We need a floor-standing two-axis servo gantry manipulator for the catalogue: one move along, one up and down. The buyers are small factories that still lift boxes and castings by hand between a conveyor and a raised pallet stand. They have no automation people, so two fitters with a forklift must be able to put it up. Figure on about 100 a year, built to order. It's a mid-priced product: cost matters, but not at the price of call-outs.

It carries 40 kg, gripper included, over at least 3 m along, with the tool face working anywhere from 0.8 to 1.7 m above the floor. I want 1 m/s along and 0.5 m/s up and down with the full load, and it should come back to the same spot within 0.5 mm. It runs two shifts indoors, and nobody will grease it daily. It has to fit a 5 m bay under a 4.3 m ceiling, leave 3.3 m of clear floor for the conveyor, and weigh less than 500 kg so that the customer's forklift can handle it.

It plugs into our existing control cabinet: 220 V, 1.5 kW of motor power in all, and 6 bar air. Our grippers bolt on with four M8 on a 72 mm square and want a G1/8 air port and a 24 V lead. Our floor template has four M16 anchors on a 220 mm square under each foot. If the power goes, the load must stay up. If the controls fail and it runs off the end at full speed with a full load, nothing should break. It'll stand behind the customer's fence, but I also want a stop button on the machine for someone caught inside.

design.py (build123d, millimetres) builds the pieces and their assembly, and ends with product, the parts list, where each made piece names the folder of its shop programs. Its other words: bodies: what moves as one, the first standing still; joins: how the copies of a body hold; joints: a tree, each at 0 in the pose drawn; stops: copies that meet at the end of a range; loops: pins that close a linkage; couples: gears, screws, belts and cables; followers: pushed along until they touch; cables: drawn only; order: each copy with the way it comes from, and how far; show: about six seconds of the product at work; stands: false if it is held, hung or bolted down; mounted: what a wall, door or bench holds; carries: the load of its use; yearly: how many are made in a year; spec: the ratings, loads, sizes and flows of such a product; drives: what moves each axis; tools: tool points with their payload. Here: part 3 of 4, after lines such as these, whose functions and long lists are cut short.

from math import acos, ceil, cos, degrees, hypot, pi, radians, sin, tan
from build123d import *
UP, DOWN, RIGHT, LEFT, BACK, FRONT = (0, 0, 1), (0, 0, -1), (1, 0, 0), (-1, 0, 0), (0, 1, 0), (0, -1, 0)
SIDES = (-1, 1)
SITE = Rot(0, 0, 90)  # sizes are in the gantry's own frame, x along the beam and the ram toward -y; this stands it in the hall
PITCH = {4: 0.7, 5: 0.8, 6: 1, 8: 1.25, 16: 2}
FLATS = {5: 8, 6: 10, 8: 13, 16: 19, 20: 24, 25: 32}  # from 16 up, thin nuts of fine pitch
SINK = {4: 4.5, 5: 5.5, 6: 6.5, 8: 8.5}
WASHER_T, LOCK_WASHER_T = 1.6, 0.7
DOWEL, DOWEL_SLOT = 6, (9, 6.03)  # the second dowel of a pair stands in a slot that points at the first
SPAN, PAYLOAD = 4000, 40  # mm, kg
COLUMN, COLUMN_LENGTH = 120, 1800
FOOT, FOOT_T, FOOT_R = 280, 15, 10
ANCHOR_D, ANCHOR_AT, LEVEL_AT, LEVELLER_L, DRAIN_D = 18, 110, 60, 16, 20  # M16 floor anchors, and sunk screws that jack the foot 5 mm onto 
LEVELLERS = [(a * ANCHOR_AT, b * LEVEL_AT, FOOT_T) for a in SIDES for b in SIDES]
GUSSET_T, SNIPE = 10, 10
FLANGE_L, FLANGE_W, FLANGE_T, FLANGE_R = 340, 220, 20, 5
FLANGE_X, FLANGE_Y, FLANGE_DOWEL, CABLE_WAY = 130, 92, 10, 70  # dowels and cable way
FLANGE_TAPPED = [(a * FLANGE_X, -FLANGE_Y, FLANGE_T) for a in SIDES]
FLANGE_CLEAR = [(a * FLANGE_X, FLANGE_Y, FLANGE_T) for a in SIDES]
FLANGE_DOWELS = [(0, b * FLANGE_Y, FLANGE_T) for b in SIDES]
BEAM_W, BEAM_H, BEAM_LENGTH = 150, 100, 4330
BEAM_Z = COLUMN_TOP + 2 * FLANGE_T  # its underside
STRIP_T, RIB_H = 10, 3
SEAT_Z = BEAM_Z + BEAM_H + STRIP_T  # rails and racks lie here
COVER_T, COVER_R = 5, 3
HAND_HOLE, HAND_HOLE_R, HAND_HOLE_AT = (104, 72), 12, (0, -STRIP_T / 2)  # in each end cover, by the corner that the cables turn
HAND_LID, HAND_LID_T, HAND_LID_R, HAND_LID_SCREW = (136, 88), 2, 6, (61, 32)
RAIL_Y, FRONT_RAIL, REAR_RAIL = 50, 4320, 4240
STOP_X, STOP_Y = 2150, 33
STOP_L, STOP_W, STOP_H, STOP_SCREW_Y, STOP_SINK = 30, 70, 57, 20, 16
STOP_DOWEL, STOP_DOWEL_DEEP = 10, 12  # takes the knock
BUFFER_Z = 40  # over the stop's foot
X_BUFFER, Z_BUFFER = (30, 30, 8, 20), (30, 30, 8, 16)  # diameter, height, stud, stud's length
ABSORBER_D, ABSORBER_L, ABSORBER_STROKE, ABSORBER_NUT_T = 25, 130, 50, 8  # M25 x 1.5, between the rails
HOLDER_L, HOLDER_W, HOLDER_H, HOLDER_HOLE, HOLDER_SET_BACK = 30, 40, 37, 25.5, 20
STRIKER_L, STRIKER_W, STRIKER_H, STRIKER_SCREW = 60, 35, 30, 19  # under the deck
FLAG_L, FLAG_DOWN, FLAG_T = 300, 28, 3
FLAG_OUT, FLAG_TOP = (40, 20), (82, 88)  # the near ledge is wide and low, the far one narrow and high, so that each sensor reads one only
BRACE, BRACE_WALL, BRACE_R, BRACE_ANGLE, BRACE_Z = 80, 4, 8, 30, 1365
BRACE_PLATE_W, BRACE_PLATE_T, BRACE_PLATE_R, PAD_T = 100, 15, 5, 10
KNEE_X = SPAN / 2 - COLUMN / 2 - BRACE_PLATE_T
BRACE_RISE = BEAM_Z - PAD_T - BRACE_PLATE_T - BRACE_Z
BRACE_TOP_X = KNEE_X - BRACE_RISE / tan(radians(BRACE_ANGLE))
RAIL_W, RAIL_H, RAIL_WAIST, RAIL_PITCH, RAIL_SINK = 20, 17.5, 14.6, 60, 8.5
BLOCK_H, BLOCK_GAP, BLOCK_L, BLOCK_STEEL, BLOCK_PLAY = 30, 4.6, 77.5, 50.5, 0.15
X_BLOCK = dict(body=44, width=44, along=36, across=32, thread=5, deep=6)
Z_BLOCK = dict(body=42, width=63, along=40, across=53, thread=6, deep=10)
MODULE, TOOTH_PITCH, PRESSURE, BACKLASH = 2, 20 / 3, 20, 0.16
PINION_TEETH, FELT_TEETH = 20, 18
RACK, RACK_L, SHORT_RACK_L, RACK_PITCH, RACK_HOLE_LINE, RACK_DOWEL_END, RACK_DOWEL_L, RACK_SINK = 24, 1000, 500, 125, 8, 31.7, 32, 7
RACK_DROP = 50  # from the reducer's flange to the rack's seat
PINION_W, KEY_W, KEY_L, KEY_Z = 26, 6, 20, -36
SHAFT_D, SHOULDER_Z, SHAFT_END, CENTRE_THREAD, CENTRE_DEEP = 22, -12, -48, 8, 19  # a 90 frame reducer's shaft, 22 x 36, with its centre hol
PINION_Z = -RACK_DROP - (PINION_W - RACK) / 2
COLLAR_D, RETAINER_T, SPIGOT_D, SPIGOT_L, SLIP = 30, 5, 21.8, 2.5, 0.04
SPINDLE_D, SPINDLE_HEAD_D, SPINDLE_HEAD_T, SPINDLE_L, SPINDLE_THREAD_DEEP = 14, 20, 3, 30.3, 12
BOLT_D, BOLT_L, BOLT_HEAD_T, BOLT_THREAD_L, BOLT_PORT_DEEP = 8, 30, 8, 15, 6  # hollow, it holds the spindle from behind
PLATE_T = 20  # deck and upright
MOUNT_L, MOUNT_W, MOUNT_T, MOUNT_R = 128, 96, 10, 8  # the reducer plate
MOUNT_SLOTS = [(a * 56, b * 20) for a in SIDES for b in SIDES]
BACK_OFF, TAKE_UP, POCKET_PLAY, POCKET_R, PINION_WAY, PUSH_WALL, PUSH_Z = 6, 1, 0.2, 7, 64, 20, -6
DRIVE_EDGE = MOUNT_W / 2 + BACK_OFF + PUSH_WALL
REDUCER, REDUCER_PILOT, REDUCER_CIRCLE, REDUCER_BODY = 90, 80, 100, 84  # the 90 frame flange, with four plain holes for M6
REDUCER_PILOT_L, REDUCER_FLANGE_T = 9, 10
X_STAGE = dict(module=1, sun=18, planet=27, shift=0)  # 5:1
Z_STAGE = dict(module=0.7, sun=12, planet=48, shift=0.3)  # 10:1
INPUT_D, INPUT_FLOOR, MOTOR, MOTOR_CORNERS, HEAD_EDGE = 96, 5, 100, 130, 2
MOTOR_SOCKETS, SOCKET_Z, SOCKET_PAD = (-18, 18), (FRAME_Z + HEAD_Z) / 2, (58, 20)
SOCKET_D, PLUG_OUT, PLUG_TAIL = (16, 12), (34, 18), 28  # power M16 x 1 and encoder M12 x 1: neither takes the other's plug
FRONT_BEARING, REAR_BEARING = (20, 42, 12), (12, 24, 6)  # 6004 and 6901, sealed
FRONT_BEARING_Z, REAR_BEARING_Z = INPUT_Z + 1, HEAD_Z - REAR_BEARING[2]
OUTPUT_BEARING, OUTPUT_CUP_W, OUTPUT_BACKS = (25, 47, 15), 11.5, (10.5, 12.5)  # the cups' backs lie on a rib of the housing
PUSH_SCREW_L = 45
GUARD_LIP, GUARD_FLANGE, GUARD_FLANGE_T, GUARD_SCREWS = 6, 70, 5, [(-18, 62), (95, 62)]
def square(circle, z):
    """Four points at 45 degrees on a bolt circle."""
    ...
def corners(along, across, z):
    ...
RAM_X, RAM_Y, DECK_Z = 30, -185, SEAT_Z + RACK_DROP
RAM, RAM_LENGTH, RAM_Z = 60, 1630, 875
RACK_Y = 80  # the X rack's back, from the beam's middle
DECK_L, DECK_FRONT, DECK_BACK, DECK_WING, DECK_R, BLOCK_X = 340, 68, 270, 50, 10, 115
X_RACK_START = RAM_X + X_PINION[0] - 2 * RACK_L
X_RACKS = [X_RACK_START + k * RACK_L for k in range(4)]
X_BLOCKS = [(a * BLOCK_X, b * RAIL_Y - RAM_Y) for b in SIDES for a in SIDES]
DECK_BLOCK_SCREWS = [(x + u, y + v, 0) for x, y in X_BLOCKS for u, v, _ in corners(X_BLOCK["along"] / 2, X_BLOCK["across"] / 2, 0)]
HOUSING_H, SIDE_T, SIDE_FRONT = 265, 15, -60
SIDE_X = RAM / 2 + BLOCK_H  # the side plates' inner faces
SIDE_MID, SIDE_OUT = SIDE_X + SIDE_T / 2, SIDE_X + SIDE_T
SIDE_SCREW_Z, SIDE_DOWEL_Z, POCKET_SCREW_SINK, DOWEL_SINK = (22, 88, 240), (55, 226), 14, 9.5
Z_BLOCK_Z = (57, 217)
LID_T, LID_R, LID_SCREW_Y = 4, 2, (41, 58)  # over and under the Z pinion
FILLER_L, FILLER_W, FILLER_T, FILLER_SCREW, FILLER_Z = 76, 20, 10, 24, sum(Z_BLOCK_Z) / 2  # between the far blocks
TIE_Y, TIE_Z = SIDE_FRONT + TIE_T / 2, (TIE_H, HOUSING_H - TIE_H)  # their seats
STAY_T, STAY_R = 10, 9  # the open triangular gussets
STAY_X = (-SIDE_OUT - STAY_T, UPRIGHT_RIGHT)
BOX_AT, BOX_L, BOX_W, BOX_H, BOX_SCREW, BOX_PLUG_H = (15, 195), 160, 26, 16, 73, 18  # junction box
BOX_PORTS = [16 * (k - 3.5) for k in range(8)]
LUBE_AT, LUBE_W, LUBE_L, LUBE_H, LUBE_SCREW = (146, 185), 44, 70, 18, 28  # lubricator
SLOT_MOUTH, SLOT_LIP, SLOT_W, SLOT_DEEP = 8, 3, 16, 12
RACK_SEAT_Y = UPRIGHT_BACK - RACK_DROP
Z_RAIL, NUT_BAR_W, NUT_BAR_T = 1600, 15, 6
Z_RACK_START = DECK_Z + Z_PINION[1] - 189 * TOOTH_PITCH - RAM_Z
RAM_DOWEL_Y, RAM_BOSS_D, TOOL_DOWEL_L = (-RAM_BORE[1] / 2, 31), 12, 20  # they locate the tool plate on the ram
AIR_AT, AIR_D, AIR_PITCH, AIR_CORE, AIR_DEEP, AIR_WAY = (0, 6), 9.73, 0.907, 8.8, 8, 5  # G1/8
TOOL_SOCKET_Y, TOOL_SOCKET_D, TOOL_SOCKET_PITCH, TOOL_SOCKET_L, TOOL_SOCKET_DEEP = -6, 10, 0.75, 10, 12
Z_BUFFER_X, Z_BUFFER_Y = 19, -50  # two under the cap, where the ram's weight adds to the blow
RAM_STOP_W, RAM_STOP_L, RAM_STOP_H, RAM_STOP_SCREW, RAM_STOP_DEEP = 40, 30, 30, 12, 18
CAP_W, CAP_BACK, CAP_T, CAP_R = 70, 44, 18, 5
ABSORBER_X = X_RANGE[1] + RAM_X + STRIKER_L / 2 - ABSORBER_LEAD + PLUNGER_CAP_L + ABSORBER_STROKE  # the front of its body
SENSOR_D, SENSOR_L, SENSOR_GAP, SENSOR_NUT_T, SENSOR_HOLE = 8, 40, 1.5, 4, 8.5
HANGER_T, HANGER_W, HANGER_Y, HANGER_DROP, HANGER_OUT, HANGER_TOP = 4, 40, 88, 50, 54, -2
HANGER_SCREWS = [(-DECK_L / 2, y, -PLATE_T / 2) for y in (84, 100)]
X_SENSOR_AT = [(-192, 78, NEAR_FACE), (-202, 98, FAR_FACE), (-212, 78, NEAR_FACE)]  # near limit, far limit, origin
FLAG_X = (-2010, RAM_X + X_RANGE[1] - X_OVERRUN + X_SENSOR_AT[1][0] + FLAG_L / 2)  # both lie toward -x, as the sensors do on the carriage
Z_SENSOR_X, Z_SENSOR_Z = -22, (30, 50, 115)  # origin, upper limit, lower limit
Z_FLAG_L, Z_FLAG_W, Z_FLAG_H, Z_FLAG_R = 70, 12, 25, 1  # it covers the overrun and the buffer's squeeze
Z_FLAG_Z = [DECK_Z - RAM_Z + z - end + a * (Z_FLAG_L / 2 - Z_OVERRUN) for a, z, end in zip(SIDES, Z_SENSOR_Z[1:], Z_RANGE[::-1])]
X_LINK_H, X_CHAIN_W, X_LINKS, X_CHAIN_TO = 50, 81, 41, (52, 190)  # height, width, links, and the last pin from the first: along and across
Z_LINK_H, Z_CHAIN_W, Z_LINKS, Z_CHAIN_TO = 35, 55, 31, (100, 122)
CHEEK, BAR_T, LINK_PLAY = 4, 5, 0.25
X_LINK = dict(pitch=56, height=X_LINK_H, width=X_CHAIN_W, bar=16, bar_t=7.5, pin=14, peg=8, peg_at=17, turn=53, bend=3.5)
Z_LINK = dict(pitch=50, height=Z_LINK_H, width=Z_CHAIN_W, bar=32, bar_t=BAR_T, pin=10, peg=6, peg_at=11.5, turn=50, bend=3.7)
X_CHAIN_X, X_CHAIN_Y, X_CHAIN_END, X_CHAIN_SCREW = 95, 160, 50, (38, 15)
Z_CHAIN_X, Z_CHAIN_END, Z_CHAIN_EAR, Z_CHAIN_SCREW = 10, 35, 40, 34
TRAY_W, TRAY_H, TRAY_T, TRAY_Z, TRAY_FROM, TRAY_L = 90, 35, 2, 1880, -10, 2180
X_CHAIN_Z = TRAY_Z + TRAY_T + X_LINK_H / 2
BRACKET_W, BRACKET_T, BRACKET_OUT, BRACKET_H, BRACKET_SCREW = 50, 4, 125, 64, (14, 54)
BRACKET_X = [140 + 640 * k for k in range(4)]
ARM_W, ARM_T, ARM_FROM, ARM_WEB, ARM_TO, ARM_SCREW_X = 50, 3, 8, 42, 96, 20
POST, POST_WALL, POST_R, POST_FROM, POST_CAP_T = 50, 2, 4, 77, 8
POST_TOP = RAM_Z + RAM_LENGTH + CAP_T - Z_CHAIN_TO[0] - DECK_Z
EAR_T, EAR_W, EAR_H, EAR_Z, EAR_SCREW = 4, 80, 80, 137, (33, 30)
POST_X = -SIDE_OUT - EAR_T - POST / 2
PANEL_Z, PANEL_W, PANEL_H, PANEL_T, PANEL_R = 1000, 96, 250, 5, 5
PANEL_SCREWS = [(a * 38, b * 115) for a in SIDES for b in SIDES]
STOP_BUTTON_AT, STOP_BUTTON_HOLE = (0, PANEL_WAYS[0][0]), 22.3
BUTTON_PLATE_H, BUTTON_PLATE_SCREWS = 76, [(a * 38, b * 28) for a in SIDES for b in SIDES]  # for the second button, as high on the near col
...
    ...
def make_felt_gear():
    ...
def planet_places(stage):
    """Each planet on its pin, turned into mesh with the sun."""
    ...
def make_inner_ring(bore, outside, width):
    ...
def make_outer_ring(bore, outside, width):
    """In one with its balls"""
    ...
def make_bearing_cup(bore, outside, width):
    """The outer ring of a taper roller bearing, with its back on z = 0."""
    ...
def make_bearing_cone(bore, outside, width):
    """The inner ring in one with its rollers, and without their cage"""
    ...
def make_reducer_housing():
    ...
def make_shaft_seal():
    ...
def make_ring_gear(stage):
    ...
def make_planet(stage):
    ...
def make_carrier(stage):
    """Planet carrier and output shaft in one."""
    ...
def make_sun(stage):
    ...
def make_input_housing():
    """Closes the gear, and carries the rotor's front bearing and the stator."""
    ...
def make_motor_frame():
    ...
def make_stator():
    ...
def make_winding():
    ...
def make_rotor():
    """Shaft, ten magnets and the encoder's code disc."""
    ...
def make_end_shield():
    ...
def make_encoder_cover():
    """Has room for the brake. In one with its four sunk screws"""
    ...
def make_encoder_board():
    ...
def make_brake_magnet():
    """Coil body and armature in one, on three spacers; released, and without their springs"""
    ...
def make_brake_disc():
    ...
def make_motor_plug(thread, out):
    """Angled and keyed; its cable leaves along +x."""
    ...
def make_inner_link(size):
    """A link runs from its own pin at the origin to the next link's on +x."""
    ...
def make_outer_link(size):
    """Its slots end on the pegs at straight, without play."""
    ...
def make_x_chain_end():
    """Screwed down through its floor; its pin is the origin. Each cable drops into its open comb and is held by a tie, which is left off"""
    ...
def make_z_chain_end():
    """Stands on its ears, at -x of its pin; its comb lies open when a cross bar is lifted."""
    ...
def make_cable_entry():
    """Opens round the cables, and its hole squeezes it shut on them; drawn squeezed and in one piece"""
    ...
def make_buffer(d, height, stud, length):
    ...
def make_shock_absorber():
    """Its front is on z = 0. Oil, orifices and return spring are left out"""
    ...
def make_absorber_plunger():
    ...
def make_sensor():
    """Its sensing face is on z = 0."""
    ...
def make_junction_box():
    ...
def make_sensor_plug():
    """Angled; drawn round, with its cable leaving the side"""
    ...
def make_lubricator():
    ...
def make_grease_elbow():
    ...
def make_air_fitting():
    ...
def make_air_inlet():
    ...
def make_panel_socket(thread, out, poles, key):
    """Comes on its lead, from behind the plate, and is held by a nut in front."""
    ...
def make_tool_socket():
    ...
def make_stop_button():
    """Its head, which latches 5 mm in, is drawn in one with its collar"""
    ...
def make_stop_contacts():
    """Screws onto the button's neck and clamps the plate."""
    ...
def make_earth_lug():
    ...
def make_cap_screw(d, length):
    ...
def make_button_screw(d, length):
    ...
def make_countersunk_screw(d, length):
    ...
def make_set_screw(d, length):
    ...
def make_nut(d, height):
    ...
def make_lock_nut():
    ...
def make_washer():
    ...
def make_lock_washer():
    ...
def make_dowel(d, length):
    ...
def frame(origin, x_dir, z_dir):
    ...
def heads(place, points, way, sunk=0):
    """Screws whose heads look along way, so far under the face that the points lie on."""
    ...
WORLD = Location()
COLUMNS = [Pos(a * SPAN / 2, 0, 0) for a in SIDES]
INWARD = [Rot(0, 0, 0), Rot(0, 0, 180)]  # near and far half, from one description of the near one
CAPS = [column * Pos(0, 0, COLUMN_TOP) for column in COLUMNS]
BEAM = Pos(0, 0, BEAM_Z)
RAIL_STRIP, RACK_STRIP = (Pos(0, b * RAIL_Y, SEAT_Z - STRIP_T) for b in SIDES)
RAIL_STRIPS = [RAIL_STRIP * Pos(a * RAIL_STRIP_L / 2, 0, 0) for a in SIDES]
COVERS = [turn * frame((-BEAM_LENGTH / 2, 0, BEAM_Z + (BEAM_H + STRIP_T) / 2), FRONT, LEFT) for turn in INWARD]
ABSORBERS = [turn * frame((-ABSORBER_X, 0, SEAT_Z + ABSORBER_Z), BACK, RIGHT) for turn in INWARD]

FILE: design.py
STOPS = [Pos(a * STOP_X, STOP_Y, SEAT_Z) * turn for a, turn in zip(SIDES, INWARD)]
PANEL = frame((SPAN / 2 + COLUMN / 2, 0, PANEL_Z), BACK, RIGHT)
PANEL_FACE = PANEL * Pos(0, 0, PANEL_T)
BUTTON_PANEL = INWARD[1] * PANEL * Pos(*STOP_BUTTON_AT, 0)
POWER_SEATS, SIGNAL_SEATS = ([PANEL_FACE * Pos(*spot) for spot in spots] for spots in (POWER_SOCKETS, SIGNAL_SOCKETS))
CARRIAGE = Pos(RAM_X, RAM_Y, DECK_Z)
RAM_FOOT = Pos(RAM_X, RAM_Y, RAM_Z)
RAM_HEAD = RAM_FOOT * Pos(0, 0, RAM_LENGTH)
Z_RAILS = [RAM_FOOT * frame((a * RAM / 2, 0, RAM_LENGTH / 2), UP, (a, 0, 0)) for a in SIDES]
Z_FLAGS = [RAM_FOOT * frame((Z_SENSOR_X, RAM / 2, z), UP, BACK) for z in Z_FLAG_Z]
DRIVES = [CARRIAGE * X_POCKET, CARRIAGE * Z_POCKET]
OUTPUT_BEARINGS = [s for drive in DRIVES for z, way in zip(OUTPUT_BACKS, (DOWN, UP)) for s in heads(drive, [(0, 0, z)], way)]
FELTS = [CARRIAGE * X_FELT, CARRIAGE * Z_FELT]
PLUGS = [drive * frame((x, MOTOR / 2, SOCKET_Z), way, BACK) for drive, way in zip(DRIVES, (RIGHT, UP)) for x in MOTOR_SOCKETS]
ELBOWS = [FELTS[0] * Pos(0, 0, BOLT_HEAD_T), FELTS[1] * Pos(0, 0, BOLT_HEAD_T) * Rot(0, 0, 90)]
SIDE_PLATES = [CARRIAGE * Pos(a * SIDE_MID, 0, 0) for a in SIDES]
TIES = [CARRIAGE * frame((0, TIE_Y, z), RIGHT, way) for z, way in zip(TIE_Z, (DOWN, UP))]
POST_CAP = CARRIAGE * Pos(POST_X, 0, POST_TOP - POST_CAP_T)
X_CHAIN = frame((X_CHAIN_X, X_CHAIN_Y, X_CHAIN_Z), RIGHT, FRONT)
Z_CHAIN = CARRIAGE * frame((Z_CHAIN_X - Z_CHAIN_TO[1], 0, POST_TOP + Z_CHAIN_END), UP, BACK)
CHAINS = {"X": (X_CHAIN, X_LINK, X_LINKS, X_CHAIN_TO), "Z": (Z_CHAIN, Z_LINK, Z_LINKS, Z_CHAIN_TO)}
HEADINGS = {axis: chain_headings(size, links, end) for axis, (_, size, links, end) in CHAINS.items()}
LINKS = {axis: [place * Pos(*pin) * Rot(0, 0, heading) for pin, heading in zip(pivots(size["pitch"], HEADINGS[axis]), HEADINGS[axis])] for axis, (place, size, _, _) in CHAINS.items()}
X_CHAIN_BOLTS = [(X_CHAIN_X + x - X_CHAIN_SCREW[0], X_CHAIN_Y + b * X_CHAIN_SCREW[1], X_CHAIN_Z + z - X_LINK_H / 2) for x, z in ((0, 0), X_CHAIN_TO) for b in SIDES]
KNEE_SCREWS = [s for a, column in zip(SIDES, COLUMNS) for s in heads(column * Pos(0, 0, FOOT_T), knee_holes(a), (a, 0, 0))]
FLAGS = [BEAM * Pos(x, -BEAM_W / 2, top) for x, top in zip(FLAG_X, FLAG_TOP)]
X_SENSORS = [CARRIAGE * Pos(*face) for face in X_SENSOR_AT]
Z_SENSORS = heads(CARRIAGE, [(Z_SENSOR_X, RAM / 2 + Z_FLAG_H + SENSOR_GAP, z) for z in Z_SENSOR_Z], BACK)
JUNCTION, LUBRICATOR = CARRIAGE * Pos(*BOX_AT, 0), CARRIAGE * Pos(*LUBE_AT, 0)

PLACES = {
    "Foot": COLUMNS,
    "Near column": [COLUMNS[0] * Pos(0, 0, FOOT_T)],
    "Far column": [COLUMNS[1] * Pos(0, 0, FOOT_T)],
    "Foot gusset": [column * Rot(0, 0, a) * frame((COLUMN / 2, GUSSET_T / 2, FOOT_T), RIGHT, FRONT) for column in COLUMNS for a in range(0, 360, 90)],
    "Head gusset": [cap * turn * frame((COLUMN / 2, -GUSSET_T / 2, 0), RIGHT, BACK) for cap in CAPS for turn in INWARD],
    "Flange plate": CAPS + [column * BEAM * Rot(180, 0, 0) for column in COLUMNS],
    "Levelling screw": [column * Pos(x, y, LEVELLER_L) for column in COLUMNS for x, y, _ in LEVELLERS],
    "Flange dowel": [cap * Pos(x, y, 3) for cap in CAPS for x, y, _ in FLANGE_DOWELS],
    "Flange screw": [s for cap in CAPS for s in heads(cap, FLANGE_TAPPED, UP, -FLANGE_T)] + [s for cap in CAPS for s in heads(cap, FLANGE_CLEAR, DOWN, -FLANGE_T)],
    "Brace": [turn * Pos(-KNEE_X, 0, BRACE_Z) * Rot(0, -BRACE_ANGLE, 0) for turn in INWARD],
    "Knee plate": [turn * frame((-KNEE_X - BRACE_PLATE_T, 0, BRACE_Z), UP, RIGHT) for turn in INWARD],
    "Brace top plate": [Pos(a * BRACE_TOP_X, 0, BRACE_Z + BRACE_RISE) for a in SIDES],
    "Brace pad": [Pos(a * BRACE_TOP_X, 0, BEAM_Z - PAD_T) for a in SIDES],
    "Knee sleeve": KNEE_SCREWS,
    "Knee screw": KNEE_SCREWS,

    "Beam sleeve": heads(BEAM, BEAM_BRACE_HOLES, UP),
    "Brace top screw": heads(BEAM, BEAM_BRACE_HOLES, UP),
    "Beam": [BEAM],
    "End cover": COVERS,
    "Hand hole lid": [cover * Pos(*HAND_HOLE_AT, COVER_T) for cover in COVERS],
    "Lid screw": [s for cover in COVERS for s in heads(cover, HAND_LID_HOLES, UP, -HAND_LID_T)],
    "Rail strip": RAIL_STRIPS,
    "Rack strip": [RACK_STRIP],
    "Far rack strip": [RACK_STRIP],
    "Absorber holder": [Pos(a * (ABSORBER_X + HOLDER_SET_BACK + HOLDER_L / 2), 0, SEAT_Z - STRIP_T) for a in SIDES],
    "Shock absorber": ABSORBERS,
    "Absorber plunger": ABSORBERS,
    "Absorber nut": [absorber * Pos(0, 0, z - HOLDER_SET_BACK) for absorber in ABSORBERS for z in (0, -HOLDER_L - ABSORBER_NUT_T)],
    "Stop pad": [stop * Pos(0, 0, -STRIP_T) for stop in STOPS],
    "Stop dowel": [stop * Pos(0, 0, -STRIP_T) for stop in STOPS],
    "Stop block": STOPS,
    "Stop screw": [stop * Pos(0, b * STOP_SCREW_Y, STOP_H - STOP_SINK) for stop in STOPS for b in SIDES],
    "X buffer": [stop * frame((STOP_L / 2, 0, BUFFER_Z), UP, RIGHT) for stop in STOPS],
    "Front rail": [RAIL_STRIP * Pos(0, 0, STRIP_T)],
    "Rear rail": [RACK_STRIP * Pos(0, 0, STRIP_T)],
    "X rail screw": [s for strip in RAIL_STRIPS for s in heads(strip, RAIL_STRIP_HOLES, UP, RAIL_SINK - RAIL_H)] + heads(RACK_STRIP, RACK_STRIP_RAIL_HOLES, UP, RAIL_SINK - RAIL_H),
    "X rack": [Pos(X_RACK_START, RACK_Y, SEAT_Z)],
    "Z rack": [RAM_FOOT * frame((-RACK_HOLE_LINE, RACK_SEAT_Y, Z_RACK_START), UP, BACK)],
    "X rack screw": heads(RACK_STRIP, RACK_STRIP_RACK_HOLES, UP, RACK_SINK - RACK),
    "X rack dowel": heads(RACK_STRIP, RACK_STRIP_DOWELS, UP, RACK_DOWEL_L - RACK),
    "Near flag": FLAGS[:1],
    "Far flag": FLAGS[1:],
    "X flag screw": heads(BEAM, BEAM_FLAG_HOLES, FRONT, -FLAG_T),
    "Tray": [Pos(TRAY_FROM, X_CHAIN_Y, TRAY_Z)],
    "Tray bracket": [Pos(x, BEAM_W / 2, TRAY_Z - BRACKET_T) for x in BRACKET_X],
    "Tray screw": heads(BEAM, BEAM_TRAY_HOLES, BACK, -BRACKET_T),
    "Cable entry": [BEAM * frame(BEAM_EXIT, RIGHT, BACK)],
    "X chain end": [X_CHAIN, X_CHAIN * Pos(*X_CHAIN_TO)],
    "X outer link": LINKS["X"][::2],
    "X inner link": LINKS["X"][1::2],
    "X chain screw": heads(WORLD, X_CHAIN_BOLTS, UP, -BAR_T),
    "X chain nut": heads(WORLD, X_CHAIN_BOLTS[:2], DOWN, -TRAY_T) + heads(WORLD, X_CHAIN_BOLTS[2:], DOWN, -ARM_T),
    "Socket plate": [PANEL],
    "Button plate": [BUTTON_PANEL],
    "Socket plate screw": [PANEL_FACE * Pos(*spot) for spot in PANEL_SCREWS] + [BUTTON_PANEL * Pos(*spot, PANEL_T) for spot in BUTTON_PLATE_SCREWS],
    "Power socket": POWER_SEATS[:1],
    "Z power socket": POWER_SEATS[1:],
    "X encoder socket": SIGNAL_SEATS[:1],
    "Z encoder socket": SIGNAL_SEATS[1:2],
    "Signal socket": SIGNAL_SEATS[2:3],
    "Stop socket": SIGNAL_SEATS[3:],
    "Power socket nut": POWER_SEATS,
    "Signal socket nut": SIGNAL_SEATS,
    "Air inlet": [PANEL_FACE * Pos(*AIR_INLET_AT)],
    "Stop button": [PANEL_FACE * Pos(*STOP_BUTTON_AT), BUTTON_PANEL * Pos(0, 0, PANEL_T)],
    "Stop contacts": [PANEL_FACE * Pos(*STOP_BUTTON_AT), BUTTON_PANEL * Pos(0, 0, PANEL_T)],
    "Earth screw": [PANEL_FACE * Pos(*EARTH_AT)],
    "Earth lock washer": [PANEL * frame((*EARTH_AT, 0), LEFT, DOWN)],
    "Earth lug": [PANEL * frame((*EARTH_AT, -LOCK_WASHER_T), LEFT, DOWN) * Rot(0, 0, 45)],
    "Earth nut": [PANEL * frame((*EARTH_AT, -LOCK_WASHER_T - 1), LEFT, DOWN)],
    "X block": [CARRIAGE * Pos(x, y, -RACK_DROP) * Rot(0, 0, 180 * (x < 0)) for x, y in X_BLOCKS],
    "X block screw": heads(CARRIAGE, DECK_BLOCK_SCREWS, UP, SINK[5]),
    "Deck": [CARRIAGE],
    "Striker": [CARRIAGE * Pos(0, -RAM_Y, -PLATE_T - STRIKER_H)],
    "Striker dowel": [CARRIAGE * Pos(0, -RAM_Y, -PLATE_T - STOP_DOWEL)],
    "Striker screw": heads(CARRIAGE, DECK_STRIKER_SCREWS, UP, SINK[8]),
    "Upright": [CARRIAGE],
    "Upright screw": heads(CARRIAGE, DECK_UPRIGHT_SCREWS, DOWN, SINK[8]),
    "Housing dowel": heads(CARRIAGE, DECK_DOWELS, UP, DOWEL_SINK) + heads(SIDE_PLATES[1], SIDE_DOWELS, FRONT, DOWEL_SINK),
    "Stay": [CARRIAGE * Pos(x, 0, 0) for x in STAY_X],
    "Stay screw": heads(CARRIAGE, UPRIGHT_LEFT_SCREWS, LEFT, -STAY_T) + heads(CARRIAGE, UPRIGHT_RIGHT_SCREWS, RIGHT, -STAY_T),
    "Stay foot screw": heads(CARRIAGE, DECK_STAY_SCREWS, DOWN, SINK[5]),
    "Near side plate": SIDE_PLATES[:1],
    "Far side plate": SIDE_PLATES[1:],
    "Side plate screw": heads(CARRIAGE, UPRIGHT_SIDE_SCREWS, BACK, SINK[6]),
    "Pocket screw": heads(CARRIAGE, [UPRIGHT_POCKET_SCREW], BACK, POCKET_SCREW_SINK),
    "Z block": [CARRIAGE * frame((a * RAM / 2, 0, z), way, (a, 0, 0)) for a in SIDES for z, way in zip(Z_BLOCK_Z, (DOWN, UP))],  # nipples toward the housing's open ends
    "Z block screw": [s for a, plate in zip(SIDES, SIDE_PLATES) for s in heads(plate, side_block_holes(a), (a, 0, 0), SINK[6])],
    "Tie bar": TIES,
    "Tie bar screw": [s for tie in TIES for s in heads(tie, TIE_HOLES, UP, SINK[6])],
    "Sensor hanger": [CARRIAGE * Pos(-DECK_L / 2, HANGER_Y, 0)],
    "Hanger screw": heads(CARRIAGE, HANGER_SCREWS, LEFT, -HANGER_T),
    "Sensor": X_SENSORS + Z_SENSORS,
    "Sensor nut": [CARRIAGE * Pos(x, y, z - HANGER_DROP) for z in (HANGER_T, -SENSOR_NUT_T) for x, y, _ in X_SENSOR_AT] + heads(CARRIAGE, UPRIGHT_SENSORS, BACK),
    "Junction box": [JUNCTION],
    "Junction box screw": heads(CARRIAGE, DECK_BOX_SCREWS, UP, -BOX_H),
    "Sensor plug": [JUNCTION * Pos(x, 0, BOX_H) for x in BOX_PORTS],
    "Lubricator": [LUBRICATOR],
    "Lubricator screw": heads(CARRIAGE, DECK_LUBE_SCREWS, UP, -LUBE_H),
    "Chain arm": [CARRIAGE * Pos(0, ARM_Y, 0)],
    "Chain arm screw": heads(CARRIAGE, DECK_ARM_SCREWS, UP, -ARM_T),
    "Chain post": [CARRIAGE * Pos(POST_X, 0, POST_FROM)],
    "Post ear": [CARRIAGE * frame((-SIDE_OUT, 0, EAR_Z), BACK, LEFT)],
    "Post cap": [POST_CAP],
    "Post screw": heads(SIDE_PLATES[0], SIDE_POST_HOLES, LEFT, -EAR_T),
    "Z chain end": [Z_CHAIN, Z_CHAIN * Pos(*Z_CHAIN_TO)],
    "Z outer link": LINKS["Z"][::2],
    "Z inner link": LINKS["Z"][1::2],
    "Z chain screw": heads(POST_CAP, POST_CAP_HOLES, UP, -BAR_T) + heads(RAM_HEAD, CAP_CHAIN_HOLES, UP, -BAR_T),
    "Reducer plate": DRIVES,
    "Reducer screw": [s for drive in DRIVES for s in heads(drive, square(REDUCER_CIRCLE, -MOUNT_T), DOWN, SINK[6])],
    "Reducer nut": [s for drive in DRIVES for s in heads(drive, square(REDUCER_CIRCLE, REDUCER_FLANGE_T), UP)],
    "Plate washer": [drive * Pos(*slot) for drive in DRIVES for slot in MOUNT_SLOTS],
    "Plate screw": [drive * Pos(*slot, WASHER_T) for drive in DRIVES for slot in MOUNT_SLOTS],
    "Push screw": [s for drive in DRIVES for s in heads(drive, [(0, MOUNT_W / 2 + PUSH_SCREW_L, PUSH_Z)], BACK)],
    "Push nut": [s for drive, wall in zip(DRIVES, (0, STAY_T)) for s in heads(drive, [(0, DRIVE_EDGE + wall, PUSH_Z)], BACK)],
    "Reducer housing": DRIVES,
    "Shaft seal": DRIVES,
    "X ring gear": DRIVES[:1],
    "Z ring gear": DRIVES[1:],
    "X carrier": DRIVES[:1],
    "Z carrier": DRIVES[1:],
    "X planet": [DRIVES[0] * place for place in planet_places(X_STAGE)],
    "Z planet": [DRIVES[1] * place for place in planet_places(Z_STAGE)],
    "X sun": DRIVES[:1],
    "Z sun": DRIVES[1:],
    "Input housing": DRIVES,
    "Output bearing outer": OUTPUT_BEARINGS,
    "Output bearing inner": OUTPUT_BEARINGS,
    "Pinion spacer": [drive * Pos(0, 0, PINION_Z + PINION_W) for drive in DRIVES],
    "Key": DRIVES,
    "Pinion": [drive * Pos(0, 0, PINION_Z) for drive in DRIVES],
    "Pinion retainer": [drive * Pos(0, 0, PINION_Z) * Rot(180, 0, 0) for drive in DRIVES],
    "Retainer screw": [drive * Pos(0, 0, PINION_Z - RETAINER_T + 0.03) * Rot(180, 0, 0) for drive in DRIVES],
    "Motor frame": DRIVES,
    "Stator": DRIVES,
    "Winding": DRIVES,
    "X rotor": DRIVES[:1],
    "Z rotor": DRIVES[1:],
    "End shield": DRIVES,
    "Front bearing outer": [drive * Pos(0, 0, FRONT_BEARING_Z) for drive in DRIVES],
    "Front bearing inner": [drive * Pos(0, 0, FRONT_BEARING_Z) for drive in DRIVES],
    "Rear bearing outer": [drive * Pos(0, 0, REAR_BEARING_Z) for drive in DRIVES],
    "Rear bearing inner": [drive * Pos(0, 0, REAR_BEARING_Z) for drive in DRIVES],
    "Brake magnet": DRIVES[1:],
    "Brake disc": DRIVES[1:],
    "Encoder board": DRIVES,
    "Encoder cover": DRIVES,
    "Motor plug": PLUGS[::2],
    "Encoder plug": PLUGS[1::2],
    "Felt gear": [felt * Pos(0, 0, -RACK_DROP) for felt in FELTS],
    "Felt spindle": FELTS,
    "Hollow bolt": FELTS,
    "Grease elbow": ELBOWS,
    "X pinion guard": DRIVES[:1],
    "X guard screw": heads(CARRIAGE, DECK_GUARD_SCREWS, DOWN, -GUARD_FLANGE_T),
    "Z pinion guard": [SIDE_PLATES[1] * Pos(0, 0, z) for z in (HOUSING_H, -LID_T)],
    "Z guard screw": heads(SIDE_PLATES[1], SIDE_TOP_HOLES, UP, -LID_T) + heads(SIDE_PLATES[1], SIDE_BOTTOM_HOLES, DOWN, -LID_T),
    "Filler bar": [CARRIAGE * frame((SIDE_X, 0, FILLER_Z), UP, LEFT)],
    "Filler screw": heads(SIDE_PLATES[1], SIDE_FILLER_HOLES, RIGHT, SINK[4]),
    "Ram": [RAM_FOOT],
    "Z rail": Z_RAILS,
    "Nut bar": [rail * Pos(0, 0, -SLOT_LIP) for rail in Z_RAILS],
    "Z rail screw": [s for rail in Z_RAILS for s in heads(rail, NUT_BAR_HOLES, UP, RAIL_SINK - RAIL_H)],
    "Z rack screw": heads(RAM_FOOT, RAM_RACK_HOLES, BACK, RACK_SINK - RACK),
    "Z rack dowel": heads(RAM_FOOT, RAM_RACK_DOWELS, BACK, RACK_DOWEL_L - RACK),
    "Z flag": Z_FLAGS,
    "Z flag screw": [s for flag in Z_FLAGS for s in heads(flag, Z_FLAG_HOLES, UP)],
    "Ram cap": [RAM_HEAD],
    "Tool dowel": heads(RAM_FOOT, RAM_DOWELS, UP, TOOL_DOWEL_L / 2),
    "Tool plate": [RAM_FOOT],
    "Ram end screw": heads(RAM_HEAD, CAP_RAM_SCREWS, UP, SINK[8]) + heads(RAM_FOOT, TOOL_RAM_SCREWS, DOWN, SINK[8]),
    "Ram stop": [RAM_FOOT * Pos(0, Z_BUFFER_Y, 0)],
    "Ram stop screw": heads(RAM_FOOT, TOOL_STOP_SCREWS, DOWN, SINK[6]),
    "Z buffer": heads(RAM_HEAD, CAP_BUFFER_HOLES, DOWN, -CAP_T) + heads(RAM_FOOT, [(0, Z_BUFFER_Y, RAM_STOP_H)], UP),
    "Air fitting": [RAM_FOOT * Pos(*AIR_AT)],
    "Tool socket": heads(RAM_FOOT, [TOOL_SOCKET_AT], RIGHT),
}
CAP_SCREWS = {  # ISO 4762: thread and length
    "Flange screw": (16, 40), "Knee screw": (8, 130), "Brace top screw": (8, 120), "Stop screw": (8, 50), "X rail screw": (5, 16), "X rack screw": (6, 25),
    "Tray screw": (6, 12), "Earth screw": (6, 16), "X block screw": (5, 20), "Upright screw": (8, 30), "Stay screw": (6, 20), "Stay foot screw": (5, 25),
    "Side plate screw": (6, 25), "Z block screw": (6, 16), "Tie bar screw": (6, 25), "Hanger screw": (4, 12), "Junction box screw": (4, 25), "Lubricator screw": (5, 25),
    "Chain arm screw": (5, 12), "Post screw": (5, 16), "Z chain screw": (5, 12), "Reducer screw": (6, 20), "Plate screw": (6, 20),
    "Z rail screw": (5, 20), "Z rack screw": (6, 30), "Z flag screw": (4, 16), "Ram end screw": (8, 25), "Ram stop screw": (6, 25),
    "Socket plate screw": (5, 12), "X guard screw": (5, 12), "Z guard screw": (4, 12), "Filler screw": (4, 20), "Striker screw": (8, 25),
}


def placed(name, piece):
    return [SITE * place * piece for place in PLACES[name]]


if __name__ == "__main__":
    assembly = Compound(children=[
        *placed("Foot", make_foot()),  # Foot
        *placed("Near column", make_near_column()),  # Near column
        *placed("Far column", make_far_column()),  # Far column
        *placed("Foot gusset", make_foot_gusset()),  # Foot gusset
        *placed("Head gusset", make_head_gusset()),  # Head gusset
        *placed("Flange plate", make_flange_plate()),  # Flange plate
        *placed("Levelling screw", make_set_screw(16, LEVELLER_L)),  # Levelling screw
        *placed("Flange dowel", make_dowel(FLANGE_DOWEL, 32)),  # Flange dowel
        *placed("Flange screw", make_cap_screw(*CAP_SCREWS["Flange screw"])),  # Flange screw
        *placed("Brace", make_brace()),  # Brace
        *placed("Knee plate", make_knee_plate()),  # Knee plate
        *placed("Brace top plate", make_brace_top_plate()),  # Brace top plate
        *placed("Brace pad", make_brace_pad()),  # Brace pad
        *placed("Knee sleeve", make_knee_sleeve()),  # Knee sleeve
        *placed("Beam sleeve", make_beam_sleeve()),  # Beam sleeve
        *placed("Knee screw", make_cap_screw(*CAP_SCREWS["Knee screw"])),  # Knee screw
        *placed("Brace top screw", make_cap_screw(*CAP_SCREWS["Brace top screw"])),  # Brace top screw
        *placed("Beam", make_beam()),  # Beam
        *placed("End cover", make_end_cover()),  # End cover
        *placed("Hand hole lid", make_hand_hole_lid()),  # Hand hole lid
        *placed("Lid screw", make_button_screw(5, 8)),  # Lid screw
        *placed("Rail strip", make_rail_strip()),  # Rail strip
        *placed("Rack strip", make_rack_strip()),  # Rack strip
        *placed("Far rack strip", make_far_rack_strip()),  # Far rack strip
        *placed("Absorber holder", make_absorber_holder()),  # Absorber holder
        *placed("Shock absorber", make_shock_absorber()),  # Shock absorber
        *placed("Absorber plunger", make_absorber_plunger()),  # Absorber plunger
        *placed("Absorber nut", make_nut(ABSORBER_D, ABSORBER_NUT_T)),  # Absorber nut
        *placed("Stop pad", make_stop_pad()),  # Stop pad
        *placed("Stop dowel", make_dowel(STOP_DOWEL, 20)),  # Stop dowel
        *placed("Stop block", make_stop_block()),  # Stop block
        *placed("Stop screw", make_cap_screw(*CAP_SCREWS["Stop screw"])),  # Stop screw
        *placed("X buffer", make_buffer(*X_BUFFER)),  # X buffer
        *placed("Front rail", make_rail(FRONT_RAIL)),  # Front rail
        *placed("Rear rail", make_rail(REAR_RAIL)),  # Rear rail
        *placed("X rail screw", make_cap_screw(*CAP_SCREWS["X rail screw"])),  # X rail screw
        *placed("X rack", make_rack(*[RACK_L] * len(X_RACKS))),  # X rack
        *placed("Z rack", make_rack(RACK_L, SHORT_RACK_L)),  # Z rack
        *placed("X rack screw", make_cap_screw(*CAP_SCREWS["X rack screw"])),  # X rack screw
        *placed("X rack dowel", make_dowel(DOWEL, RACK_DOWEL_L)),  # X rack dowel
        *placed("Near flag", make_near_flag()),  # Near flag
        *placed("Far flag", make_far_flag()),  # Far flag
        *placed("X flag screw", make_button_screw(5, 8)),  # X flag screw
        *placed("Tray", make_tray()),  # Tray
        *placed("Tray bracket", make_tray_bracket()),  # Tray bracket
        *placed("Tray screw", make_cap_screw(*CAP_SCREWS["Tray screw"])),  # Tray screw
        *placed("Cable entry", make_cable_entry()),  # Cable entry
        *placed("X chain end", make_x_chain_end()),  # X chain end
        *placed("X outer link", make_outer_link(X_LINK)),  # X outer link
        *placed("X inner link", make_inner_link(X_LINK)),  # X inner link
        *placed("X chain screw", make_button_screw(5, 16)),  # X chain screw
        *placed("X chain nut", make_lock_nut()),  # X chain nut
        *placed("Button plate", make_button_plate()),  # Button plate
        *placed("Socket plate", make_socket_plate()),  # Socket plate
        *placed("Socket plate screw", make_cap_screw(*CAP_SCREWS["Socket plate screw"])),  # Socket plate screw
        *placed("Power socket", make_panel_socket(POWER_THREAD, 12, 4, 90)),  # Power socket
        *placed("Z power socket", make_panel_socket(POWER_THREAD, 12, 6, 0)),  # Z power socket
        *placed("X encoder socket", make_panel_socket(SIGNAL_THREAD, 6, 8, 90)),  # X encoder socket
        *placed("Z encoder socket", make_panel_socket(SIGNAL_THREAD, 6, 6, 30)),  # Z encoder socket
        *placed("Signal socket", make_panel_socket(SIGNAL_THREAD, 6, 12, 45)),  # Signal socket
        *placed("Stop socket", make_panel_socket(SIGNAL_THREAD, 6, 4, 135)),  # Stop socket
        *placed("Power socket nut", make_nut(POWER_THREAD, SOCKET_NUT_T)),  # Power socket nut
        *placed("Signal socket nut", make_nut(SIGNAL_THREAD, SOCKET_NUT_T)),  # Signal socket nut
        *placed("Air inlet", make_air_inlet()),  # Air inlet
        *placed("Stop button", make_stop_button()),  # Stop button
        *placed("Stop contacts", make_stop_contacts()),  # Stop contacts
        *placed("Earth screw", make_cap_screw(*CAP_SCREWS["Earth screw"])),  # Earth screw
        *placed("Earth lock washer", make_lock_washer()),  # Earth lock washer
        *placed("Earth lug", make_earth_lug()),  # Earth lug
        *placed("Earth nut", make_nut(6, 5.2)),  # Earth nut
        *placed("X block", make_block(**X_BLOCK)),  # X block
        *placed("X block screw", make_cap_screw(*CAP_SCREWS["X block screw"])),  # X block screw
        *placed("Deck", make_deck()),  # Deck
        *placed("Striker", make_striker()),  # Striker
        *placed("Striker dowel", make_dowel(STOP_DOWEL, 20)),  # Striker dowel
        *placed("Striker screw", make_cap_screw(*CAP_SCREWS["Striker screw"])),  # Striker screw
        *placed("Upright", make_upright()),  # Upright
        *placed("Upright screw", make_cap_screw(*CAP_SCREWS["Upright screw"])),  # Upright screw
        *placed("Housing dowel", make_dowel(DOWEL, 20)),  # Housing dowel
        *placed("Stay", make_stay()),  # Stay
        *placed("Stay screw", make_cap_screw(*CAP_SCREWS["Stay screw"])),  # Stay screw
        *placed("Stay foot screw", make_cap_screw(*CAP_SCREWS["Stay foot screw"])),  # Stay foot screw
        *placed("Near side plate", make_near_side_plate()),  # Near side plate
        *placed("Far side plate", make_far_side_plate()),  # Far side plate
        *placed("Side plate screw", make_cap_screw(*CAP_SCREWS["Side plate screw"])),  # Side plate screw
        *placed("Pocket screw", make_button_screw(6, 16)),  # Pocket screw
        *placed("Z block", make_block(**Z_BLOCK)),  # Z block
        *placed("Z block screw", make_cap_screw(*CAP_SCREWS["Z block screw"])),  # Z block screw
        *placed("Tie bar", make_tie_bar()),  # Tie bar
        *placed("Tie bar screw", make_cap_screw(*CAP_SCREWS["Tie bar screw"])),  # Tie bar screw
        *placed("Sensor hanger", make_sensor_hanger()),  # Sensor hanger
        *placed("Hanger screw", make_cap_screw(*CAP_SCREWS["Hanger screw"])),  # Hanger screw
        *placed("Sensor", make_sensor()),  # Sensor
        *placed("Sensor nut", make_nut(SENSOR_D, SENSOR_NUT_T)),  # Sensor nut
        *placed("Junction box", make_junction_box()),  # Junction box
        *placed("Junction box screw", make_cap_screw(*CAP_SCREWS["Junction box screw"])),  # Junction box screw
        *placed("Sensor plug", make_sensor_plug()),  # Sensor plug
        *placed("Lubricator", make_lubricator()),  # Lubricator
        *placed("Lubricator screw", make_cap_screw(*CAP_SCREWS["Lubricator screw"])),  # Lubricator screw
        *placed("Chain arm", make_chain_arm()),  # Chain arm
        *placed("Chain arm screw", make_cap_screw(*CAP_SCREWS["Chain arm screw"])),  # Chain arm screw
        *placed("Chain post", make_chain_post()),  # Chain post
        *placed("Post ear", make_post_ear()),  # Post ear

        *placed("Post cap", make_post_cap()),  # Post cap
        *placed("Post screw", make_cap_screw(*CAP_SCREWS["Post screw"])),  # Post screw
        *placed("Z chain end", make_z_chain_end()),  # Z chain end
        *placed("Z outer link", make_outer_link(Z_LINK)),  # Z outer link
        *placed("Z inner link", make_inner_link(Z_LINK)),  # Z inner link
        *placed("Z chain screw", make_cap_screw(*CAP_SCREWS["Z chain screw"])),  # Z chain screw
        *placed("Reducer plate", make_reducer_plate()),  # Reducer plate
        *placed("Reducer screw", make_cap_screw(*CAP_SCREWS["Reducer screw"])),  # Reducer screw
        *placed("Reducer nut", make_nut(6, 5.2)),  # Reducer nut
        *placed("Plate washer", make_washer()),  # Plate washer
        *placed("Plate screw", make_cap_screw(*CAP_SCREWS["Plate screw"])),  # Plate screw
        *placed("Push screw", make_set_screw(6, PUSH_SCREW_L)),  # Push screw
        *placed("Push nut", make_nut(6, 5.2)),  # Push nut
        *placed("Reducer housing", make_reducer_housing()),  # Reducer housing
        *placed("Shaft seal", make_shaft_seal()),  # Shaft seal
        *placed("X ring gear", make_ring_gear(X_STAGE)),  # X ring gear
        *placed("Z ring gear", make_ring_gear(Z_STAGE)),  # Z ring gear
        *placed("X carrier", make_carrier(X_STAGE)),  # X carrier
        *placed("Z carrier", make_carrier(Z_STAGE)),  # Z carrier
        *placed("X planet", make_planet(X_STAGE)),  # X planet
        *placed("Z planet", make_planet(Z_STAGE)),  # Z planet
        *placed("X sun", make_sun(X_STAGE)),  # X sun
        *placed("Z sun", make_sun(Z_STAGE)),  # Z sun
        *placed("Input housing", make_input_housing()),  # Input housing
        *placed("Output bearing outer", make_bearing_cup(*OUTPUT_BEARING)),  # Output bearing outer
        *placed("Output bearing inner", make_bearing_cone(*OUTPUT_BEARING)),  # Output bearing inner
        *placed("Pinion spacer", make_pinion_spacer()),  # Pinion spacer
        *placed("Key", make_key()),  # Key
        *placed("Pinion", make_pinion()),  # Pinion
        *placed("Pinion retainer", make_pinion_retainer()),  # Pinion retainer
        *placed("Retainer screw", make_countersunk_screw(CENTRE_THREAD, 25)),  # Retainer screw
        *placed("Motor frame", make_motor_frame()),  # Motor frame
        *placed("Stator", make_stator()),  # Stator
        *placed("Winding", make_winding()),  # Winding
        *placed("X rotor", make_rotor()),  # X rotor
        *placed("Z rotor", make_rotor()),  # Z rotor
        *placed("End shield", make_end_shield()),  # End shield
        *placed("Front bearing outer", make_outer_ring(*FRONT_BEARING)),  # Front bearing outer
        *placed("Front bearing inner", make_inner_ring(*FRONT_BEARING)),  # Front bearing inner
        *placed("Rear bearing outer", make_outer_ring(*REAR_BEARING)),  # Rear bearing outer
        *placed("Rear bearing inner", make_inner_ring(*REAR_BEARING)),  # Rear bearing inner
        *placed("Brake magnet", make_brake_magnet()),  # Brake magnet
        *placed("Brake disc", make_brake_disc()),  # Brake disc
        *placed("Encoder board", make_encoder_board()),  # Encoder board
        *placed("Encoder cover", make_encoder_cover()),  # Encoder cover
        *placed("Motor plug", make_motor_plug(SOCKET_D[0], PLUG_OUT[0])),  # Motor plug
        *placed("Encoder plug", make_motor_plug(SOCKET_D[1], PLUG_OUT[1])),  # Encoder plug
        *placed("Felt gear", make_felt_gear()),  # Felt gear
        *placed("Felt spindle", make_felt_spindle()),  # Felt spindle
        *placed("Hollow bolt", make_hollow_bolt()),  # Hollow bolt
        *placed("Grease elbow", make_grease_elbow()),  # Grease elbow
        *placed("X pinion guard", make_x_pinion_guard()),  # X pinion guard
        *placed("X guard screw", make_cap_screw(*CAP_SCREWS["X guard screw"])),  # X guard screw
        *placed("Z pinion guard", make_z_pinion_guard()),  # Z pinion guard
        *placed("Z guard screw", make_cap_screw(*CAP_SCREWS["Z guard screw"])),  # Z guard screw
        *placed("Filler bar", make_filler_bar()),  # Filler bar
        *placed("Filler screw", make_cap_screw(*CAP_SCREWS["Filler screw"])),  # Filler screw
        *placed("Ram", make_ram()),  # Ram
        *placed("Z rail", make_rail(Z_RAIL)),  # Z rail
        *placed("Nut bar", make_nut_bar()),  # Nut bar
        *placed("Z rail screw", make_cap_screw(*CAP_SCREWS["Z rail screw"])),  # Z rail screw
        *placed("Z rack screw", make_cap_screw(*CAP_SCREWS["Z rack screw"])),  # Z rack screw
        *placed("Z rack dowel", make_dowel(DOWEL, RACK_DOWEL_L)),  # Z rack dowel
        *placed("Z flag", make_z_flag()),  # Z flag
        *placed("Z flag screw", make_cap_screw(*CAP_SCREWS["Z flag screw"])),  # Z flag screw
        *placed("Ram cap", make_ram_cap()),  # Ram cap
        *placed("Tool dowel", make_dowel(DOWEL, TOOL_DOWEL_L)),  # Tool dowel
        *placed("Tool plate", make_tool_plate()),  # Tool plate
        *placed("Ram end screw", make_cap_screw(*CAP_SCREWS["Ram end screw"])),  # Ram end screw
        *placed("Ram stop", make_ram_stop()),  # Ram stop
        *placed("Ram stop screw", make_cap_screw(*CAP_SCREWS["Ram stop screw"])),  # Ram stop screw
        *placed("Z buffer", make_buffer(*Z_BUFFER)),  # Z buffer
        *placed("Air fitting", make_air_fitting()),  # Air fitting
        *placed("Tool socket", make_tool_socket()),  # Tool socket
    ])


# ================================================================ the product
def every(*names):
    return [f"{name}-{k + 1}" for name in names for k in range(len(PLACES[name]))]


def half(k, *names):
    """The first (0) or the second (1) half of the copies: near and far, or X and Z."""
    return [copy for name in names for copy in every(name)[k * len(PLACES[name]) // 2:(k + 1) * len(PLACES[name]) // 2]]


def made(material, finish, *names, **more):
    return {name: {"folder": name.lower().replace(" ", "_"), "material": material, "finish": finish, **more} for name in names}


def bought(what, material, finish, grams, *threads):
    return {"bought": what, "material": material, "finish": finish, "grams": grams, **({"threads": [t for group in threads for t in group]} if threads else {})}


def threads(male, d, pitch, points, way, length):
    return [{"male": male, "d": d, "pitch": pitch, "from": list(point), "to": list(Vector(point) + Vector(way) * length)} for point in points]


def block_threads(body, width, along, across, thread, deep):
    return threads(False, thread, PITCH[thread], corners(along / 2, across / 2, BLOCK_H), DOWN, deep)


WHITE, BLACK, ANODISED, ZINC = "#e4e4da paint", "black paint", "anodised aluminium", "zinc steel"
GEARMOTOR = ("AC servo motor, 220 V 750 W, 2.39 N m, 3000 rpm, absolute encoder (on Z with 24 V 5 N m brake), "
             "built onto a planetary reducer, 90 frame, taper roller output 22 x 36, 5 arcmin, 52 N m peak (5:1 on X, 10:1 on Z)")
E_STOP = "emergency stop switch 22 mm, 40 mm head, twist release, two NC contacts 24 V 3 A"
ABSORBER = "hydraulic shock absorber M25 x 1.5, stroke 50, 220 J, self-compensating, with return spring"
CHAIN_PARTS = ("chain end", "outer link", "inner link")
ORIGIN = [(0, 0, 0)]
PIECES = {
    **made("mild steel S235", WHITE, "Foot", "Near column", "Far column", "Foot gusset", "Head gusset", "Flange plate", "Brace", "Knee plate", "Brace top plate", "Brace pad", "Beam", "End cover"),
    **made("mild steel S235", WHITE, "Rail strip", "Rack strip", "Far rack strip", "Absorber holder", "Stop pad", "Stop block", "Tray bracket"),
    **made("steel DC01", WHITE, "Near flag", "Far flag", "Tray", "Hand hole lid"),
    **made("mild steel S235", ZINC, "Socket plate", "Button plate", "Reducer plate", "Z flag", "Chain arm", "Chain post", "Post ear", "Post cap", "Sensor hanger", "Knee sleeve", "Beam sleeve", "Z pinion guard", "Striker"),
    **made("PA12", "black plastic", "X pinion guard"),
    **made("mild steel S235", "oiled steel", "Nut bar"),
    **made("free-cutting steel 11SMnPb30", "blackened steel", "Pinion spacer", "Pinion retainer"),
    **made("free-cutting steel 11SMnPb30", "blackened steel", "Felt spindle", threads=threads(False, BOLT_D, PITCH[BOLT_D], [(0, 0, -PLATE_T)], DOWN, SPINDLE_THREAD_DEEP)),
    **made("free-cutting steel 11SMnPb30", "blackened steel", "Hollow bolt", threads=threads(True, BOLT_D, PITCH[BOLT_D], [(0, 0, -BOLT_L)], UP, BOLT_THREAD_L)),
    **made("aluminium 6061-T6", ANODISED, "Deck", "Upright", "Stay", "Near side plate", "Far side plate", "Tie bar", "Filler bar", "Ram cap", "Tool plate", "Ram stop"),
    **made("aluminium 6063-T6", ANODISED, "Ram"),
    **{name: {"bought": f"ISO4762 M{d}x{length}", "finish": ZINC if name == "Knee screw" else "blackened steel"} for name, (d, length) in CAP_SCREWS.items()},
    **{name: {"bought": standard} for name, standard in {
        "Levelling screw": "ISO4026 M16x16", "Flange dowel": "ISO2338 10x32", "Stop dowel": "ISO2338 10x20", "X rack dowel": "ISO2338 6x32", "Z rack dowel": "ISO2338 6x32",
        "Housing dowel": "ISO2338 6x20", "Tool dowel": "ISO2338 6x20", "Striker dowel": "ISO2338 10x20", "Reducer nut": "ISO4032 M6", "Lid screw": "ISO7380 M5x8",
        "X flag screw": "ISO7380 M5x8", "X chain screw": "ISO7380 M5x16", "X chain nut": "ISO7040 M5", "Earth nut": "ISO4032 M6", "Push nut": "ISO4032 M6",
        "Sensor nut": "ISO4035 M8x1", "Plate washer": "ISO7089 M6", "Push screw": "ISO4026 M6x45", "Retainer screw": "ISO10642 M8x25", "Pocket screw": "ISO7380 M6x16"}.items()},
    "Front rail": bought("profile rail 20, 4320 long", "bearing steel", "blackened steel", 9550),
    "Rear rail": bought("profile rail 20, 4240 long", "bearing steel", "blackened steel", 9370),
    "Z rail": bought("profile rail 20, 1600 long", "bearing steel", "ground steel", 3540),
    "X block": bought("ball block 20, narrow, preloaded, 17.8 kN", "bearing steel", "ground steel", 300, block_threads(**X_BLOCK)),
    "Z block": bought("ball block 20, flanged, preloaded, 17.8 kN", "bearing steel", "blackened steel", 400, block_threads(**Z_BLOCK)),
    "X rack": bought("helical rack set, module 2, right hand, 24 x 24, four lengths of 1000, induction hardened, with 5.7 pilot holes for dowels", "steel C45", "blackened steel", 16400),
    "Z rack": bought("helical rack set, module 2, right hand, 24 x 24, lengths of 1000 and 500, induction hardened, with 5.7 pilot holes for dowels", "steel C45", "blackened steel", 6150),
    "Pinion": bought("helical pinion, module 2, 20 teeth, left hand, bore 22 with keyway, hardened and ground", "alloy steel 42CrMo4", "ground steel", 205),
    "Key": bought("parallel key DIN6885 A 6 x 6 x 20", "steel C45", "steel", 5),
    "Felt gear": bought("felt lubricating gear, module 2, 18 teeth, left hand", "felt", "#c9bfa4 felt", 10),
    "Reducer housing": bought(GEARMOTOR, "aluminium", "aluminium", 400),
    "Shaft seal": bought(GEARMOTOR, "rubber NBR", "#b4552d rubber", 5),
    **{f"{axis} ring gear": bought(GEARMOTOR, "steel", "blackened steel", 300) for axis in "XZ"},
    **{f"{axis} carrier": bought(GEARMOTOR, "steel", "ground steel", 500, threads(False, CENTRE_THREAD, PITCH[CENTRE_THREAD], [(0, 0, SHAFT_END)], UP, CENTRE_DEEP)) for axis in "XZ"},
    **{f"{axis} planet": bought(GEARMOTOR, "steel", "ground steel", grams) for axis, grams in (("X", 54), ("Z", 86))},
    **{f"{axis} sun": bought(GEARMOTOR, "steel", "blackened steel", grams) for axis, grams in (("X", 48), ("Z", 25))},
    "Output bearing outer": bought(GEARMOTOR, "bearing steel", "ground steel", 36),
    "Output bearing inner": bought(GEARMOTOR, "bearing steel", "ground steel", 74),
    "Input housing": bought(GEARMOTOR, "aluminium", "aluminium", 145),
    **{f"{name} bearing {ring}": bought(GEARMOTOR, "bearing steel", "ground steel", grams * share) for ring, share in (("outer", 0.7), ("inner", 0.3)) for name, grams in (("Front", 69), ("Rear", 10))},
    "Motor frame": bought(GEARMOTOR, "aluminium", BLACK, 120, *[threads(True, d, 1, [(x, MOTOR / 2, SOCKET_Z)], BACK, 12) for x, d in zip(MOTOR_SOCKETS, SOCKET_D)]),
    "Stator": bought(GEARMOTOR, "electrical steel", "steel", 510),
    "Winding": bought(GEARMOTOR, "copper", "copper", 400),
    **{f"{axis} rotor": bought(GEARMOTOR, "steel", "ground steel", 600) for axis in "XZ"},
    "End shield": bought(GEARMOTOR, "aluminium", BLACK, 140),
    "Brake magnet": bought(GEARMOTOR, "steel", ZINC, 510),
    "Brake disc": bought(GEARMOTOR, "friction lining", "#5a4632 plastic", 40),
    "Encoder board": bought(GEARMOTOR, "FR4", "green plastic", 12),
    "Encoder cover": bought(GEARMOTOR, "aluminium", BLACK, 280),
    "Motor plug": bought("angled servo plug M16, keyed, 630 V 14 A", "PA6-GF30", "black plastic", 35, threads(False, SOCKET_D[0], 1, [(0, 0, 2)], UP, 10)),
    "Encoder plug": bought("angled encoder plug M12, keyed, screened, 30 V 2 A", "PA6-GF30", "black plastic", 20, threads(False, SOCKET_D[1], 1, [(0, 0, 2)], UP, 10)),
    **{f"X {part}": bought("cable chain 35 x 65, pitch 56, radius 63, self-supporting over 2.2 m with 0.6 kg/m of fill, 41 links that snap open, with locking end brackets and strain relief", "PA6-GF30", "#1e1e24 plastic", 72) for part in CHAIN_PARTS},
    **{f"Z {part}": bought("cable chain 25 x 38, pitch 50, radius 60, heavy series with stops for 25 N m, 31 links that snap open, with locking end brackets and strain relief", "PA6-GF30", "#26262f plastic", 42) for part in CHAIN_PARTS},
    "Cable entry": bought("split rubber cable grommet for a 64 mm hole in a 6 mm wall, six cables of 6 to 9 mm", "rubber", "black rubber", 32),
    "X buffer": bought("polyurethane stop buffer 30 x 30, 80 Shore A, 20 J, stud M8 x 20", "polyurethane rubber", "#9a9a96 rubber", 30, threads(True, 8, 1.25, ORIGIN, DOWN, X_BUFFER[3])),
    "Z buffer": bought("polyurethane stop buffer 30 x 30, 80 Shore A, 20 J, stud M8 x 16", "polyurethane rubber", "#9a9a96 rubber", 29, threads(True, 8, 1.25, ORIGIN, DOWN, Z_BUFFER[3])),
    "Shock absorber": bought(ABSORBER, "steel", "blackened steel", 330, threads(True, ABSORBER_D, 1.5, ORIGIN, DOWN, ABSORBER_L)),
    "Absorber plunger": bought(ABSORBER, "steel", "chrome", 70),
    "Absorber nut": bought("lock nut M25 x 1.5, hexagon 32, 8 thick", "steel", "blackened steel", 25, threads(False, ABSORBER_D, 1.5, ORIGIN, UP, ABSORBER_NUT_T)),
    "Sensor": bought("inductive proximity sensor M8 x 1, 24 V, PNP, NC, 3 mm, with cable", "brass", "nickel", 20, threads(True, SENSOR_D, 1, ORIGIN, UP, SENSOR_L)),
    "Junction box": bought("sensor junction box, 8 ports M8, 24 V 2 A, with trunk cable", "PA6-GF30", "black plastic", 110, threads(False, 8, 1, [(x, 0, BOX_H) for x in BOX_PORTS], DOWN, 8)),
    "Sensor plug": bought("angled sensor plug M8, keyed, 4 pins, 30 V 3 A", "TPU", "black plastic", 6, threads(True, 8, 1, ORIGIN, DOWN, 6)),
    "Lubricator": bought("grease lubricator 60 cm3, 24 V 2 W, two outlets for 4 mm tube", "PA6-GF30", "#d8d8d0 plastic", 320),
    "Grease elbow": bought("push-in elbow M5, 4 mm tube, swivelling", "brass", "nickel", 5, threads(True, 5, 0.8, ORIGIN, DOWN, 4)),
    "Air fitting": bought("push-in fitting G1/8, 8 mm tube, 10 bar", "brass", "nickel", 17, threads(True, AIR_D, AIR_PITCH, ORIGIN, DOWN, 6)),
    "Air inlet": bought("push-in bulkhead union M14 x 1, 8 mm tube, 10 bar", "brass", "nickel", 28, threads(True, AIR_INLET_THREAD, 1, ORIGIN, DOWN, 22)),
    **{name: bought(f"servo power socket, {coding}, 630 V 14 A, for rear mounting, M20 x 1.5", "brass", "nickel", 45, threads(True, POWER_THREAD, 1.5, [(0, 0, -PANEL_T)], UP, PANEL_T + 2 * SOCKET_NUT_T))
       for name, coding in (("Power socket", "4 poles, coding 1"), ("Z power socket", "6 poles, coding 2"))},
    **{name: bought(f"M12 socket, {coding}, 30 V 1.5 A, for rear mounting, M16 x 1.5", "brass", "nickel", 22, threads(True, SIGNAL_THREAD, 1.5, [(0, 0, -PANEL_T)], UP, PANEL_T + 2 * SOCKET_NUT_T))
       for name, coding in (("X encoder socket", "8 poles, A-coded"), ("Z encoder socket", "6 poles, Y-coded"), ("Signal socket", "12 poles, A-coded"), ("Stop socket", "4 poles, B-coded"))},
    **{name: bought(f"thin panel nut M{d}x1.5, hexagon {FLATS[d]}, 3 thick", "brass", "nickel", grams, threads(False, d, 1.5, ORIGIN, UP, SOCKET_NUT_T))
       for name, d, grams in (("Power socket nut", POWER_THREAD, 5), ("Signal socket nut", SIGNAL_THREAD, 3))},
    "Tool socket": bought("M8 panel socket, keyed, 4 poles, 30 V 3 A, M10 x 0.75", "brass", "nickel", 8, threads(True, TOOL_SOCKET_D, TOOL_SOCKET_PITCH, ORIGIN, DOWN, TOOL_SOCKET_L)),
    "Stop button": bought(E_STOP, "PC", "#c0281e plastic", 30, threads(True, 22, 1.5, ORIGIN, DOWN, PANEL_T + 12)),
    "Stop contacts": bought(E_STOP, "PA6-GF30", "black plastic", 25, threads(False, 22, 1.5, [(0, 0, -PANEL_T)], DOWN, 13)),
    "Earth lock washer": bought("toothed lock washer DIN6797 A, M6", "spring steel", ZINC, 0.3),
    "Earth lug": bought("ring terminal M6, 1.5 mm2", "copper", "tin", 2),
}

# ---------------------------------------------------------------- axes
TURN = 360 / (PINION_TEETH * TOOTH_PITCH)  # degrees of the pinion for each mm
AXES = [("X", X_STAGE, -1), ("Z", Z_STAGE, 1)]  # name, gearing, the pinion's sense


def drive_case(k):
    return every(f"{AXES[k][0]} ring gear") + every("Brake magnet") * k + half(
        k, "Reducer housing", "Shaft seal", "Output bearing outer", "Input housing", "Motor frame", "Stator", "Winding", "End shield", "Front bearing outer", "Rear bearing outer", "Encoder board", "Encoder cover")


def drive_output(k):
    return every(f"{AXES[k][0]} carrier") + half(k, "Output bearing inner")


def drive_rotor(k):
    return every(f"{AXES[k][0]} sun", f"{AXES[k][0]} rotor") + half(k, "Front bearing inner", "Rear bearing inner") + every("Brake disc") * k


def site(point, place=WORLD):
    """A point or a direction of the gantry, as it stands in the hall."""
    return [round(c, 6) for c in on(SITE * place, *point)]


def hinge(name, parent, place):
    return {"name": name, "type": "hinge", "on": parent, "moves": name, "at": site(place.position), "axis": site(Plane(place).z_dir)}


def bends(headings):
    """At each pin, from the fixed bracket to the moving one."""
    return [b - a for a, b in zip([0, *headings], [*headings, 180])]
